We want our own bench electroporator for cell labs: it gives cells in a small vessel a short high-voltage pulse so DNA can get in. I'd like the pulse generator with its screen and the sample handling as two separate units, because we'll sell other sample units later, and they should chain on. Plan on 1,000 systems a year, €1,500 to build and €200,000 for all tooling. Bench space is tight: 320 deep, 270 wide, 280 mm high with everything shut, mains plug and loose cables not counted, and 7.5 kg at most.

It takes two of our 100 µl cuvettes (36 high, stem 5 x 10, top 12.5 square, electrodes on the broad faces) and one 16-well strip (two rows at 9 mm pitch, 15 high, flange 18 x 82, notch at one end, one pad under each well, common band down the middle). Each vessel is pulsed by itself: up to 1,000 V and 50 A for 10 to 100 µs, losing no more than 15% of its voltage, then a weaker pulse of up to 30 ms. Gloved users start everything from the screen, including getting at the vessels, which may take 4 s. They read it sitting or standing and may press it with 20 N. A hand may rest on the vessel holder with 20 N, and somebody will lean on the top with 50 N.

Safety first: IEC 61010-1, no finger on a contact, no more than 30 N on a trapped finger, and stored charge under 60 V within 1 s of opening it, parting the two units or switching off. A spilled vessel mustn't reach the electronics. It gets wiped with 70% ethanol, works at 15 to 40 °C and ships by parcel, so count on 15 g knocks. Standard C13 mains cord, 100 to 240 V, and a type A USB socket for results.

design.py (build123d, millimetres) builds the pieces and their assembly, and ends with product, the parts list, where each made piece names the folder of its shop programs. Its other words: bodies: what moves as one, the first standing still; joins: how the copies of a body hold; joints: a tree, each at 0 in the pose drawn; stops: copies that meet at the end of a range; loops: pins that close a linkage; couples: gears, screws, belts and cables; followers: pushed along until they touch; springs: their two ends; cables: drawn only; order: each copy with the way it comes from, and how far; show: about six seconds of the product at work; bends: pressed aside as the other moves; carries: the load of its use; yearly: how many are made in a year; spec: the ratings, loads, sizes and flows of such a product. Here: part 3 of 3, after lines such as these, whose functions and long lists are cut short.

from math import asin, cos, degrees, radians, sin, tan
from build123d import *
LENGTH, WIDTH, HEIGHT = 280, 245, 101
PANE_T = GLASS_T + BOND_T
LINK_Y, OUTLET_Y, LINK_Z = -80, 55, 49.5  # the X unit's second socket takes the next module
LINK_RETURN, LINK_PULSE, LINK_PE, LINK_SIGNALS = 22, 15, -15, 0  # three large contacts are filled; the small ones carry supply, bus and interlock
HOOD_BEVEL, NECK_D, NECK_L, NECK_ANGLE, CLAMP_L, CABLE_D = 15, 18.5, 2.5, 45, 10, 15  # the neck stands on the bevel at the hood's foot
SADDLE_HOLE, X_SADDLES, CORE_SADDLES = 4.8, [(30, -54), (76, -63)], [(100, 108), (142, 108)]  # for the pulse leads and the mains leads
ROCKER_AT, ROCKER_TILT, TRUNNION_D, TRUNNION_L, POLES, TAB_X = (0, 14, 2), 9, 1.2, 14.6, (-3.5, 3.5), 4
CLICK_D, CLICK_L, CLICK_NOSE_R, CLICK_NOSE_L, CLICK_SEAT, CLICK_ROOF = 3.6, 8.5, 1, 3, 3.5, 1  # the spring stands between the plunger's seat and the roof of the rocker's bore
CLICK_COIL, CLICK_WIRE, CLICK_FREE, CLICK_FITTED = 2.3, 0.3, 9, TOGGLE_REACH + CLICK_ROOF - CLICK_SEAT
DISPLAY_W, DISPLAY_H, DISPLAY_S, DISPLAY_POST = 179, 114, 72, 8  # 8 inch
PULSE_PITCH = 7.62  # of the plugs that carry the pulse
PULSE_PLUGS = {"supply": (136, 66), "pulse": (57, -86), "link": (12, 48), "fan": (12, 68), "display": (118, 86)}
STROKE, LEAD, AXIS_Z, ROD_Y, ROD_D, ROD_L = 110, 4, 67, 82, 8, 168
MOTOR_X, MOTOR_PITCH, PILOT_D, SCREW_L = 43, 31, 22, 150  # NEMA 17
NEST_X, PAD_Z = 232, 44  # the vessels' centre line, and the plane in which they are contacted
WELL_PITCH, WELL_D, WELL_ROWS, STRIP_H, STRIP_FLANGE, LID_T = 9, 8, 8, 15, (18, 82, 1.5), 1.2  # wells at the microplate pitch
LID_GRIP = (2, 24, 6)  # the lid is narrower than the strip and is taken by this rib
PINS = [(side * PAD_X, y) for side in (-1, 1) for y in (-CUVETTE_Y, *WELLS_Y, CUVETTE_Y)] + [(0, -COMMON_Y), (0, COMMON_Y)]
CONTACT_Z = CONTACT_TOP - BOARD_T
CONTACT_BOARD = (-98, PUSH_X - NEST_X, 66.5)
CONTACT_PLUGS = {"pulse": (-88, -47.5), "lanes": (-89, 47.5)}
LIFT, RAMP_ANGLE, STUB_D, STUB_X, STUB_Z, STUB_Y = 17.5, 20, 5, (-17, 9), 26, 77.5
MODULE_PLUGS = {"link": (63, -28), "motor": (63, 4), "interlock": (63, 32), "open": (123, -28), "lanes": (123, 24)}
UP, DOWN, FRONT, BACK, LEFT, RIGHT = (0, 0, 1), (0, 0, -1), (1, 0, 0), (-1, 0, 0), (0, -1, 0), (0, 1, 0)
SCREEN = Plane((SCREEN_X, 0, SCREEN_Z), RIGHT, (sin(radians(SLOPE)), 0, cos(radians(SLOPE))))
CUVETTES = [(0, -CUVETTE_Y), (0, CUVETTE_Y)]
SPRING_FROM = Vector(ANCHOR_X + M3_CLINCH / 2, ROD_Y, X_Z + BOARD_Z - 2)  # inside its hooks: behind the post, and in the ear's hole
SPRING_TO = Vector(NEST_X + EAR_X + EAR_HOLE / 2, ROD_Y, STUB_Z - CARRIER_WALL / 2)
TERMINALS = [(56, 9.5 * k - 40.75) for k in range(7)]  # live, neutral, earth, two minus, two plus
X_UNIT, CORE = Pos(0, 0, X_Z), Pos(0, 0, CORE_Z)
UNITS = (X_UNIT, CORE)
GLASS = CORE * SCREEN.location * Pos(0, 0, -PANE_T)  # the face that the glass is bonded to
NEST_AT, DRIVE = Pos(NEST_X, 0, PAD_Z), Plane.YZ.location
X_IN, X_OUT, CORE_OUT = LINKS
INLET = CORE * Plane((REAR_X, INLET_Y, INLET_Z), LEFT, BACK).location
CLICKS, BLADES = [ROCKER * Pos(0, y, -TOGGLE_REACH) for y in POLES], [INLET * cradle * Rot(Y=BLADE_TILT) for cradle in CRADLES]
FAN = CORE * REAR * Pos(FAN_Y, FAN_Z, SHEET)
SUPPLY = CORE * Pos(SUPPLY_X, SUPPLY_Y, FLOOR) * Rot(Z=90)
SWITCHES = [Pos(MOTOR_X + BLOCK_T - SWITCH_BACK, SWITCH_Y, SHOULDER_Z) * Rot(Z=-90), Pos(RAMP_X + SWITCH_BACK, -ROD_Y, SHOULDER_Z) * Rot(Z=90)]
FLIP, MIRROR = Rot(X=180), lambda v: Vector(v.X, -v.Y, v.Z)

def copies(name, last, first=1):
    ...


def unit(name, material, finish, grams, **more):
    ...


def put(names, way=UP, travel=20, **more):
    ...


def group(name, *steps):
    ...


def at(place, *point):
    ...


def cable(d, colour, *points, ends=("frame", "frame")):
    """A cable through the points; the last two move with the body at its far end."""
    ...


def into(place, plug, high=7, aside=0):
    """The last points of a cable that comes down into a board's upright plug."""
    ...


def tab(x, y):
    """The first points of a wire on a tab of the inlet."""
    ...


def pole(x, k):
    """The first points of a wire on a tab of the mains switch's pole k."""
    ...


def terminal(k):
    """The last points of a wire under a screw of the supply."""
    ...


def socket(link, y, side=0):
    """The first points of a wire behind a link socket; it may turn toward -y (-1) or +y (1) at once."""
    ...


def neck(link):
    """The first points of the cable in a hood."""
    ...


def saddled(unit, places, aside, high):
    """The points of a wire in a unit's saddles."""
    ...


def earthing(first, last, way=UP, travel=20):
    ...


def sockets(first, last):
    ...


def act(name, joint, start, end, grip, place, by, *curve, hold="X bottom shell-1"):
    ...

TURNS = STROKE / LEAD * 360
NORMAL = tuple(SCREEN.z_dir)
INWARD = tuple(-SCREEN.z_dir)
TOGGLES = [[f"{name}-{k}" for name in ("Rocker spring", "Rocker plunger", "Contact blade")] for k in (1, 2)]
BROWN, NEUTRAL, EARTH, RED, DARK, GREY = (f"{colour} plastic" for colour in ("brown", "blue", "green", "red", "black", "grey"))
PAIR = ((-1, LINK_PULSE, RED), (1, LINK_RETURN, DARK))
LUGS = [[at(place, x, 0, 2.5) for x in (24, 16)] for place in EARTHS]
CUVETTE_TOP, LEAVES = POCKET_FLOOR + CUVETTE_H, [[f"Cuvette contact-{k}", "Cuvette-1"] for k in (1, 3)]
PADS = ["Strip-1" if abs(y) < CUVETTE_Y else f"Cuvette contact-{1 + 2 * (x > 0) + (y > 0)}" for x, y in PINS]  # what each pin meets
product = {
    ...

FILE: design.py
    "stops": [{"joint": "drawer", "at": 0, "between": ["Bush-1", "Motor block-1"]}, {"joint": "drawer", "at": STROKE, "between": ["Bush-3", "Ramp block-1"]},
              {"joint": "contacts", "at": LIFT, "between": ["Contact carrier-1", "Ramp block-1"]},
              *[{"joint": "mains", "at": end, "between": ["Contact blade-1", "Mains inlet-1"]} for end in (0, 2 * ROCKER_TILT)]],
    "loops": [{"between": [f"rocker plunger {k}", f"contact blade {k}"], "at": list(p.position), "axis": UP} for k, p in enumerate(CLICKS, 1)],
    "couples": [{"follows": "drawer", "drive": "drive", "ratio": LEAD / 360, "between": ["Lead nut-1", "Lead screw-1"], "starts": 2}],
    "followers": [{"joint": "contacts", "between": ["Contact carrier-1", "Drawer-1"], "toward": 1},
                  *[{"joint": f"pin {k}", "between": [f"Pin plunger-{k}", pad], "toward": 1} for k, pad in enumerate(PADS, 1)],
                  {"joint": "interlock", "between": ["Switch lever-1", "Striker-1"], "toward": 1},
                  {"joint": "open switch", "between": ["Switch lever-2", "Striker-2"], "toward": 1}],
    "bends": [[f"Cuvette contact-{k + 1}", f"Cuvette-{k % 2 + 1}"] for k in range(4)],
    "springs": [{"copy": "Return spring-1", "from": ["frame", list(MIRROR(SPRING_FROM))], "to": ["carrier", list(MIRROR(SPRING_TO))]},
                {"copy": "Return spring-2", "from": ["frame", list(SPRING_FROM)], "to": ["carrier", list(SPRING_TO)]},
                *[{"copy": f"Rocker spring-{k}", "from": ["rocker", at(p, 0, 0, CLICK_SEAT + CLICK_FITTED)], "to": [f"rocker plunger {k}", at(p, 0, 0, CLICK_SEAT)]} for k, p in enumerate(CLICKS, 1)]],
    "cables": [
        cable(CABLE_D, "black fabric", *neck(CORE_OUT), (-8, -80, 127), (-21, -80, 105), (-34, -79, 81), (-48, -78, 59), (-64, -77, 42), (-83, -76, 31), (-107, -75, 23), (-134, -70, 20),
              (-160, -54, 18), (-177, -26, 16), (-173, 0, 14), (-150, 6, 15), (-116, -10, 18), (-86, -33, 18), (-60, -56, 13), (-38, -70, 11), (-21, -78, 19), *neck(X_IN)[::-1]),
        # mains: inlet with a T2A fuse, a pole of the switch each for live and neutral, supply; the leads run along the wall
        *[cable(2.4, colour, *tab(7 * side, -15.5), at(INLET, TAB_X + 6 * side, -3, -44), *pole(TAB_X, k)[::-1]) for k, (side, colour) in enumerate(((-1, BROWN), (1, NEUTRAL)))],
        *[cable(2.4, colour, *pole(-TAB_X, k), (66, 94 - 4 * side, 172), (84, 111 - 2 * side, 137), *saddled(CORE, CORE_SADDLES, -1.5 * side, 9), (166, 110 - 1.5 * side, 135),
                (205 - 4 * side, 100 - 2 * side, 145), *terminal(k)) for k, (side, colour) in enumerate(((-1, BROWN), (1, NEUTRAL)))],
        # earth: inlet to the core's chassis, on to the supply and its minus, the screen carrier, and through the link's own core and contacts to the X unit
        cable(2.6, EARTH, *tab(0, -11.5), (58, 86, 148), (60, 102, 128), *LUGS[4]),
        cable(2.6, EARTH, *LUGS[5][::-1], (210, 100, 124), (220, 84, 133), *terminal(2)),
        cable(2.2, DARK, *terminal(3)[::-1], at(SUPPLY, 75, (TERMINALS[2][1] + TERMINALS[3][1]) / 2, 22), *terminal(2)),
        cable(2.6, EARTH, *LUGS[6][::-1], (238, -104, 127), (254, -80, 125), (262, -56, 132), *LUGS[9]),
        *[cable(2.6, EARTH, *socket(link, LINK_PE, side), *[at(unit, x, side * y, z) for x, y, z in ((39, 96, 30), (46, 109, 23), (56, 109, 14))], *LUGS[k])
          for link, unit, side, k in ((X_IN, X_UNIT, -1, 0), (X_OUT, X_UNIT, 1, 10), (CORE_OUT, CORE, -1, 2))],
        *[cable(2.6, EARTH, *LUGS[2 * k + 1][::-1], at(UNITS[k], 7.5, 98, 19), *LUGS[7 + k]) for k in (0, 1)],  # the rear panels
        # low voltage in the core
        *[cable(2.2, colour, *terminal(k)[::-1], (165, 72 + aside, 148), *into(CORE, PULSE_PLUGS["supply"], 9, aside)) for k, colour, aside in ((6, RED, -2), (4, DARK, 2))],
        *[cable(1.2, colour, at(FAN, 19.5, y - 10, 6), (12, 44, 156 + y), (12, 58, 141 + y / 2), *into(CORE, PULSE_PLUGS["fan"], 5, y)) for y, colour in ((1.25, RED), (-1.25, DARK))],
        cable(4, GREY, at(GLASS, 50, DISPLAY_S, -13.5), at(GLASS, 56, DISPLAY_S, -26), (150, 88, 168), *into(CORE, PULSE_PLUGS["display"])),
        cable(4, GREY, *socket(CORE_OUT, LINK_SIGNALS, 1), (38, -60, 162), (28, -30, 162), (24, 30, 156), *into(CORE, PULSE_PLUGS["link"])),
        # the pulse and its return, from the pulse board to the link and on to the contact board; past the last saddle they flex
        *[cable(3, colour, *socket(CORE_OUT, y), at(CORE, 51 + 3 * side, -83, LINK_Z + y - 8), *into(CORE, (PULSE_PLUGS["pulse"][0] + PULSE_PITCH / 2 * side, PULSE_PLUGS["pulse"][1]), 12))
          for side, y, colour in PAIR],
        *[cable(3, colour, *socket(X_IN, y, 1), (34, -64 + 2 * side, 62 + 4 * side), (20 - 2 * side, -54 + 2 * side, 36), *saddled(X_UNIT, X_SADDLES[:1], 2 * side, 9), (52, -55 + 2 * side, 21),
                *saddled(X_UNIT, X_SADDLES[1:], 2 * side, 9), (98, -60 + 2 * side, 34),
                *[(NEST_X + CONTACT_BOARD[0] - x, CONTACT_PLUGS["pulse"][1] - PULSE_PITCH / 2 * side, CONTACT_Z + 6) for x in (12, -4)], ends=("frame", "carrier")) for side, y, colour in PAIR],
        # pulse, return, ground and bus loop through to the X unit's second socket
        *[cable(3, colour, *socket(X_IN, y, 1), *[(36 - 3 * side, *p) for p in ((-62, 87), (-30, 94), (22, 94), (42, 85))], *socket(X_OUT, y, -1)[::-1]) for side, y, colour in PAIR],
        cable(3, GREY, *socket(X_IN, LINK_SIGNALS - 5, 1), (39, -56, 42), (38, -10, 42), (38, 30, 42), *socket(X_OUT, LINK_SIGNALS - 5, -1)[::-1]),
        # low voltage in the X unit; the interlock's 24 V passes the terminator's bridge, or the next module, and then the drawer's switch
        cable(4, GREY, *socket(X_IN, LINK_SIGNALS, 1), (37, -58, 49), (33, -40, 38), (42, -28, 35), (54, -28, 35), *into(X_UNIT, MODULE_PLUGS["link"])),
        cable(3.5, GREY, (MOTOR_X - 28.5, 0, AXIS_Z - 15.5), (18, 0, 38), (48, 4, 35), *into(X_UNIT, MODULE_PLUGS["motor"])),
        cable(1.4, RED, *socket(X_OUT, LINK_SIGNALS, -1), (39, 42, 46), (42, 34, 36), (54, 33, 35), *into(X_UNIT, MODULE_PLUGS["interlock"], 7, 1.25)),
        cable(1.4, RED, at(SWITCHES[0], -8, -8.5, 3.2), (29, -35, 72), (28, -28, 44), (28, 0, 41), (33, 36, 50), *socket(X_OUT, LINK_SIGNALS + 5, -1)[::-1]),
        cable(1.4, DARK, at(SWITCHES[0], 0.8, -8.5, 3.2), (29, -40, 72), (28, -32, 30), (42, 28, 28), *into(X_UNIT, MODULE_PLUGS["interlock"], 7, -1.25)),
        *[cable(1.4, colour, at(SWITCHES[1], x, -8.5, 3.2), (226, -95, 84 + x / 3), (212, -99, 60 + x / 3), (190, -99, 27 + x / 3), (142, -96, 23 + x / 3), (130, -72, 24 + x / 3), (129, -40, 27 + x / 3),
                (127, -33, 37 + x / 3), *into(X_UNIT, MODULE_PLUGS["open"], 7, x / 6)) for x, colour in ((-8, RED), (0.8, DARK))],
        cable(4, GREY, *into(X_UNIT, MODULE_PLUGS["lanes"])[::-1], (110, 42, 42), *[(NEST_X + CONTACT_BOARD[0] - x, CONTACT_PLUGS["lanes"][1], CONTACT_Z + 5) for x in (12, 0)], ends=("frame", "carrier"))],
    "order": [
        put("X chassis-1"), put(copies("Panel nut", 4), FRONT), put([*copies("Module standoff", 6), *copies("Earth stud", 2), "Earth stud-11"], DOWN),
        group("front", put("Front panel-1"), put(copies("Front stud", 4), FRONT)), put("@front", FRONT), put(copies("Front nut", 4), BACK),
        *earthing(1, 2), *earthing(11, 11), put(copies("Wire saddle", 2)), put("Module board-1"), put(copies("Module board screw", 4)),
        put(copies("Return spring", 2)), put(copies("Spring anchor screw", 2)),
        group("drive", put("Motor block-1"), put(copies("Guide rod", 2), FRONT), put(["Stepper motor-1", "Lead screw-1"], BACK, 160), put(copies("Motor screw", 4), FRONT),
              group("carriage", put("Carriage-1"), put(copies("Bush", 2) + ["Striker-1"], BACK), put(copies("Bush", 4, 3) + ["Striker-2"], FRONT),
                    put("Lead nut-1", FRONT, 40), put(copies("Flange screw", 4), FRONT, 40)),
              put("@carriage", FRONT, 170), put(["End switch-1", "Switch lever-1"]), put(copies("Switch screw", 2)),
              group("lift", put("Contact board-1"), put(copies("Contact pin", len(PINS)) + copies("Pin plunger", len(PINS))), put("Drip shield-1"),
                    put("Contact carrier-1", DOWN), put(copies("Carrier screw", 4)), put("Ramp block-1", LEFT), put("Ramp block-2", RIGHT)),
              put("@lift", FRONT, 100)),
        # the rods place the ramp blocks, whose screws are tightened with the carriage run out against them; then the springs are hooked into the carrier
        put("@drive", UP, 100), put(copies("Block screw", 4), DOWN), put(copies("Block screw", 8, 5), DOWN),
        put(["End switch-2", "Switch lever-2"]), put(copies("Switch screw", 4, 3)),
        group("drawer", put("Drawer-1"), put(copies("Drawer insert", 4)),
              {"put": copies("Cuvette contact", 2), "path": [[-1, 0, 0], [0, 0, -30]]}, {"put": copies("Cuvette contact", 4, 3), "path": [[1, 0, 0], [0, 0, -30]]},
              put(copies("Contact screw", 8), DOWN)),
        put("@drawer", FRONT, 230), put(copies("Drawer screw", 4), UP, 45),
        put("Strip-1", UP, 50), put("Strip lid-1", UP, 40), put(copies("Cuvette", 2), UP, 50), put(copies("Cuvette cap", 2)),
        put("Hold-down-1", UP, 40), put(copies("Hold-down screw", 4)),
        group("X rear", put("X rear panel-1"), put("Earth stud-8", BACK), *earthing(8, 8, FRONT), *sockets(1, 2)),
        put("@X rear", BACK, 40), put(copies("Panel screw", 4), BACK),
        group("X top", put("X top shell-1"), put(copies("Shell insert", 4), DOWN), put(copies("Pillar", 4), DOWN)), put("@X top", UP, 100),
        put("X bottom shell-1", DOWN, 40), put(copies("Shell screw", 4), DOWN), put(copies("Foot", 4), DOWN),

        group("core", put("Core chassis-1"), put(copies("Panel nut", 8, 5), FRONT), put(copies("Floor nut", 2)), put([*copies("Pulse standoff", 8), *copies("Earth stud", 7, 3)], DOWN),
              *earthing(3, 7), put(copies("Wire saddle", 4, 3)),
              group("screen", put("Screen carrier-1"), put([*copies("Screen stud", 4), *copies("Display standoff", 4), "Earth stud-10"], NORMAL), *earthing(10, 10, INWARD),
                    put("Bonding sheet-1", NORMAL), put("Cover glass-1", NORMAL), put("Screen gasket-1", INWARD), put("Display-1", INWARD), put(copies("Display screw", 4), INWARD)),
              put("@screen", NORMAL, 40), {"put": copies("Screen nut", 4), "path": [list(SCREEN.z_dir * -20), [-120, 0, 0], [0, 0, 130]]},
              put("Insulating film-1"), put("Power supply-1", SCREEN.y_dir, 180), put(copies("Supply screw", 4), DOWN),
              group("pulse", put("Pulse board-1"), put(["Film capacitor-1", "Electrolytic capacitor-1"])), put("@pulse", UP, 130),
              put(copies("Pulse board screw", 6)), put(copies("Clamp post", 2), UP, 60),
              group("clamp", put("Capacitor clamp-1"), put("Capacitor pad-1", DOWN)), put("@clamp"), put(copies("Clamp screw", 2)),
              group("core rear", put("Core rear panel-1"), put("Earth stud-9", BACK), *earthing(9, 9, FRONT), put(["Mains inlet-1", "Mains rocker-1", *TOGGLES[0], *TOGGLES[1]], BACK, 40),
                    put(["Fan-1", "Fan rotor-1"], FRONT), put(copies("Fan screw", 4), BACK), put(copies("Fan nut", 4), FRONT), *sockets(3, 3)),
              put("@core rear", BACK, 40), put(copies("Panel screw", 8, 5), BACK),
              group("core top", put("Core top shell-1"), put(copies("Shell insert", 8, 5), DOWN), put(copies("Pillar", 8, 5), DOWN)),
              {"put": ["@core top"], "path": [list(SCREEN.y_dir * 62), [0, 0, 100]]},
              put("Core bottom shell-1", DOWN, 80), put(copies("Shell screw", 10, 5), DOWN), put(copies("Foot", 8, 5), DOWN)),
        put("@core", UP, 30), put([*copies("Link plug", 2), "Terminator plug-1"], BACK, 30), put(copies("Jackscrew", 6), BACK, 35)],
    "show": [{"move": {"mains": 2 * ROCKER_TILT}, "seconds": 0.3}, {"light": True, "seconds": 0.3}, {"move": {"drive": TURNS, "fan": 1440}, "seconds": 2},
             *[{"move": dict.fromkeys(("strip", "cuvette 1", "cuvette 2"), high), "seconds": 0.7} for high in (30, 0)], {"move": {"drive": 0, "fan": 2880}, "seconds": 2}],
    "carries": [{"on": ["Core top shell-1"], "newtons": 50}],
    "spec": {
        "size": [None, WIDTH, 252], "grams": 6500, "volts": 230, "watts": 110,
        "mates": [["Contact board-1", "pitch 9"]], "wetted": ["Strip-1", "Cuvette-1", "Cuvette-2"], "meets": ["water", "ethanol"], "range_c": [15, 40],
        "work": [{"drive": "drive", "by": "motor", "out": "drawer", "travel": STROKE, "newtons": 55, "rated": 120}],  # 30 N of pins and weight up the ramps, with friction; N mm of the motor
        "loads": [{"on": "Cover glass-1", "newtons": 20, "way": INWARD, "at": at(GLASS, 0, DISPLAY_S, PANE_T)}],
        "acts": [
            act("key press", "mains", 0, 2 * ROCKER_TILT, "Mains rocker-1", at(INLET, 7, ROCKER_AT[1], 5), [by for spring, *pair in TOGGLES for by in (spring, pair)],
                (0, 3.7), (4.5, 2), (9, 0.4), (13.5, -1.2), (18, -2.9)),
            act("cap the cuvette", "cap 1", 10, 0, "Cuvette cap-1", at(NEST_AT, *CUVETTES[0], CUVETTE_TOP + 2), [["Cuvette cap-1", "Cuvette-1"]], (10, 0), (3, 0), (2, 7), (0, 18), hold="Cuvette-1"),
            act("put the cuvette in", "cuvette 1", 30, 0, "Cuvette-1", at(NEST_AT, *CUVETTES[0], CUVETTE_TOP - 5), LEAVES, (30, 0), (11, 0), (9, 2.5), (7, 2.2), (0, 2.2)),
            act("put the strip in", "strip", 30, 0, "Strip-1", at(NEST_AT, 0, 0, STRIP_H - 1), [], (30, -0.11), (0, -0.11)),
            act("tube from hole", "cuvette 1", 0, 30, "Cuvette-1", at(NEST_AT, *CUVETTES[0], CUVETTE_TOP - 5), LEAVES, (0, 2.3), (8, 2.3), (11, 0.03), (30, 0.03)),
            act("pull the cap", "cap 2", 0, 10, "Cuvette cap-2", at(NEST_AT, *CUVETTES[1], CUVETTE_TOP + 2), [["Cuvette cap-2", "Cuvette-2"]], (0, 18), (2, 7), (3, 0), (10, 0), hold="Cuvette-2"),
            act("lift", "strip", 0, 30, "Strip-1", at(NEST_AT, 0, 0, STRIP_H - 1), [], (0, 0.11), (30, 0.11)),
            act("plate lid", "strip lid", 0, 15, "Strip lid-1", at(NEST_AT, 0, 0, STRIP_H + LID_GRIP[2] - 2), [], (0, 0.02), (15, 0.02), hold="Strip-1")]},
}
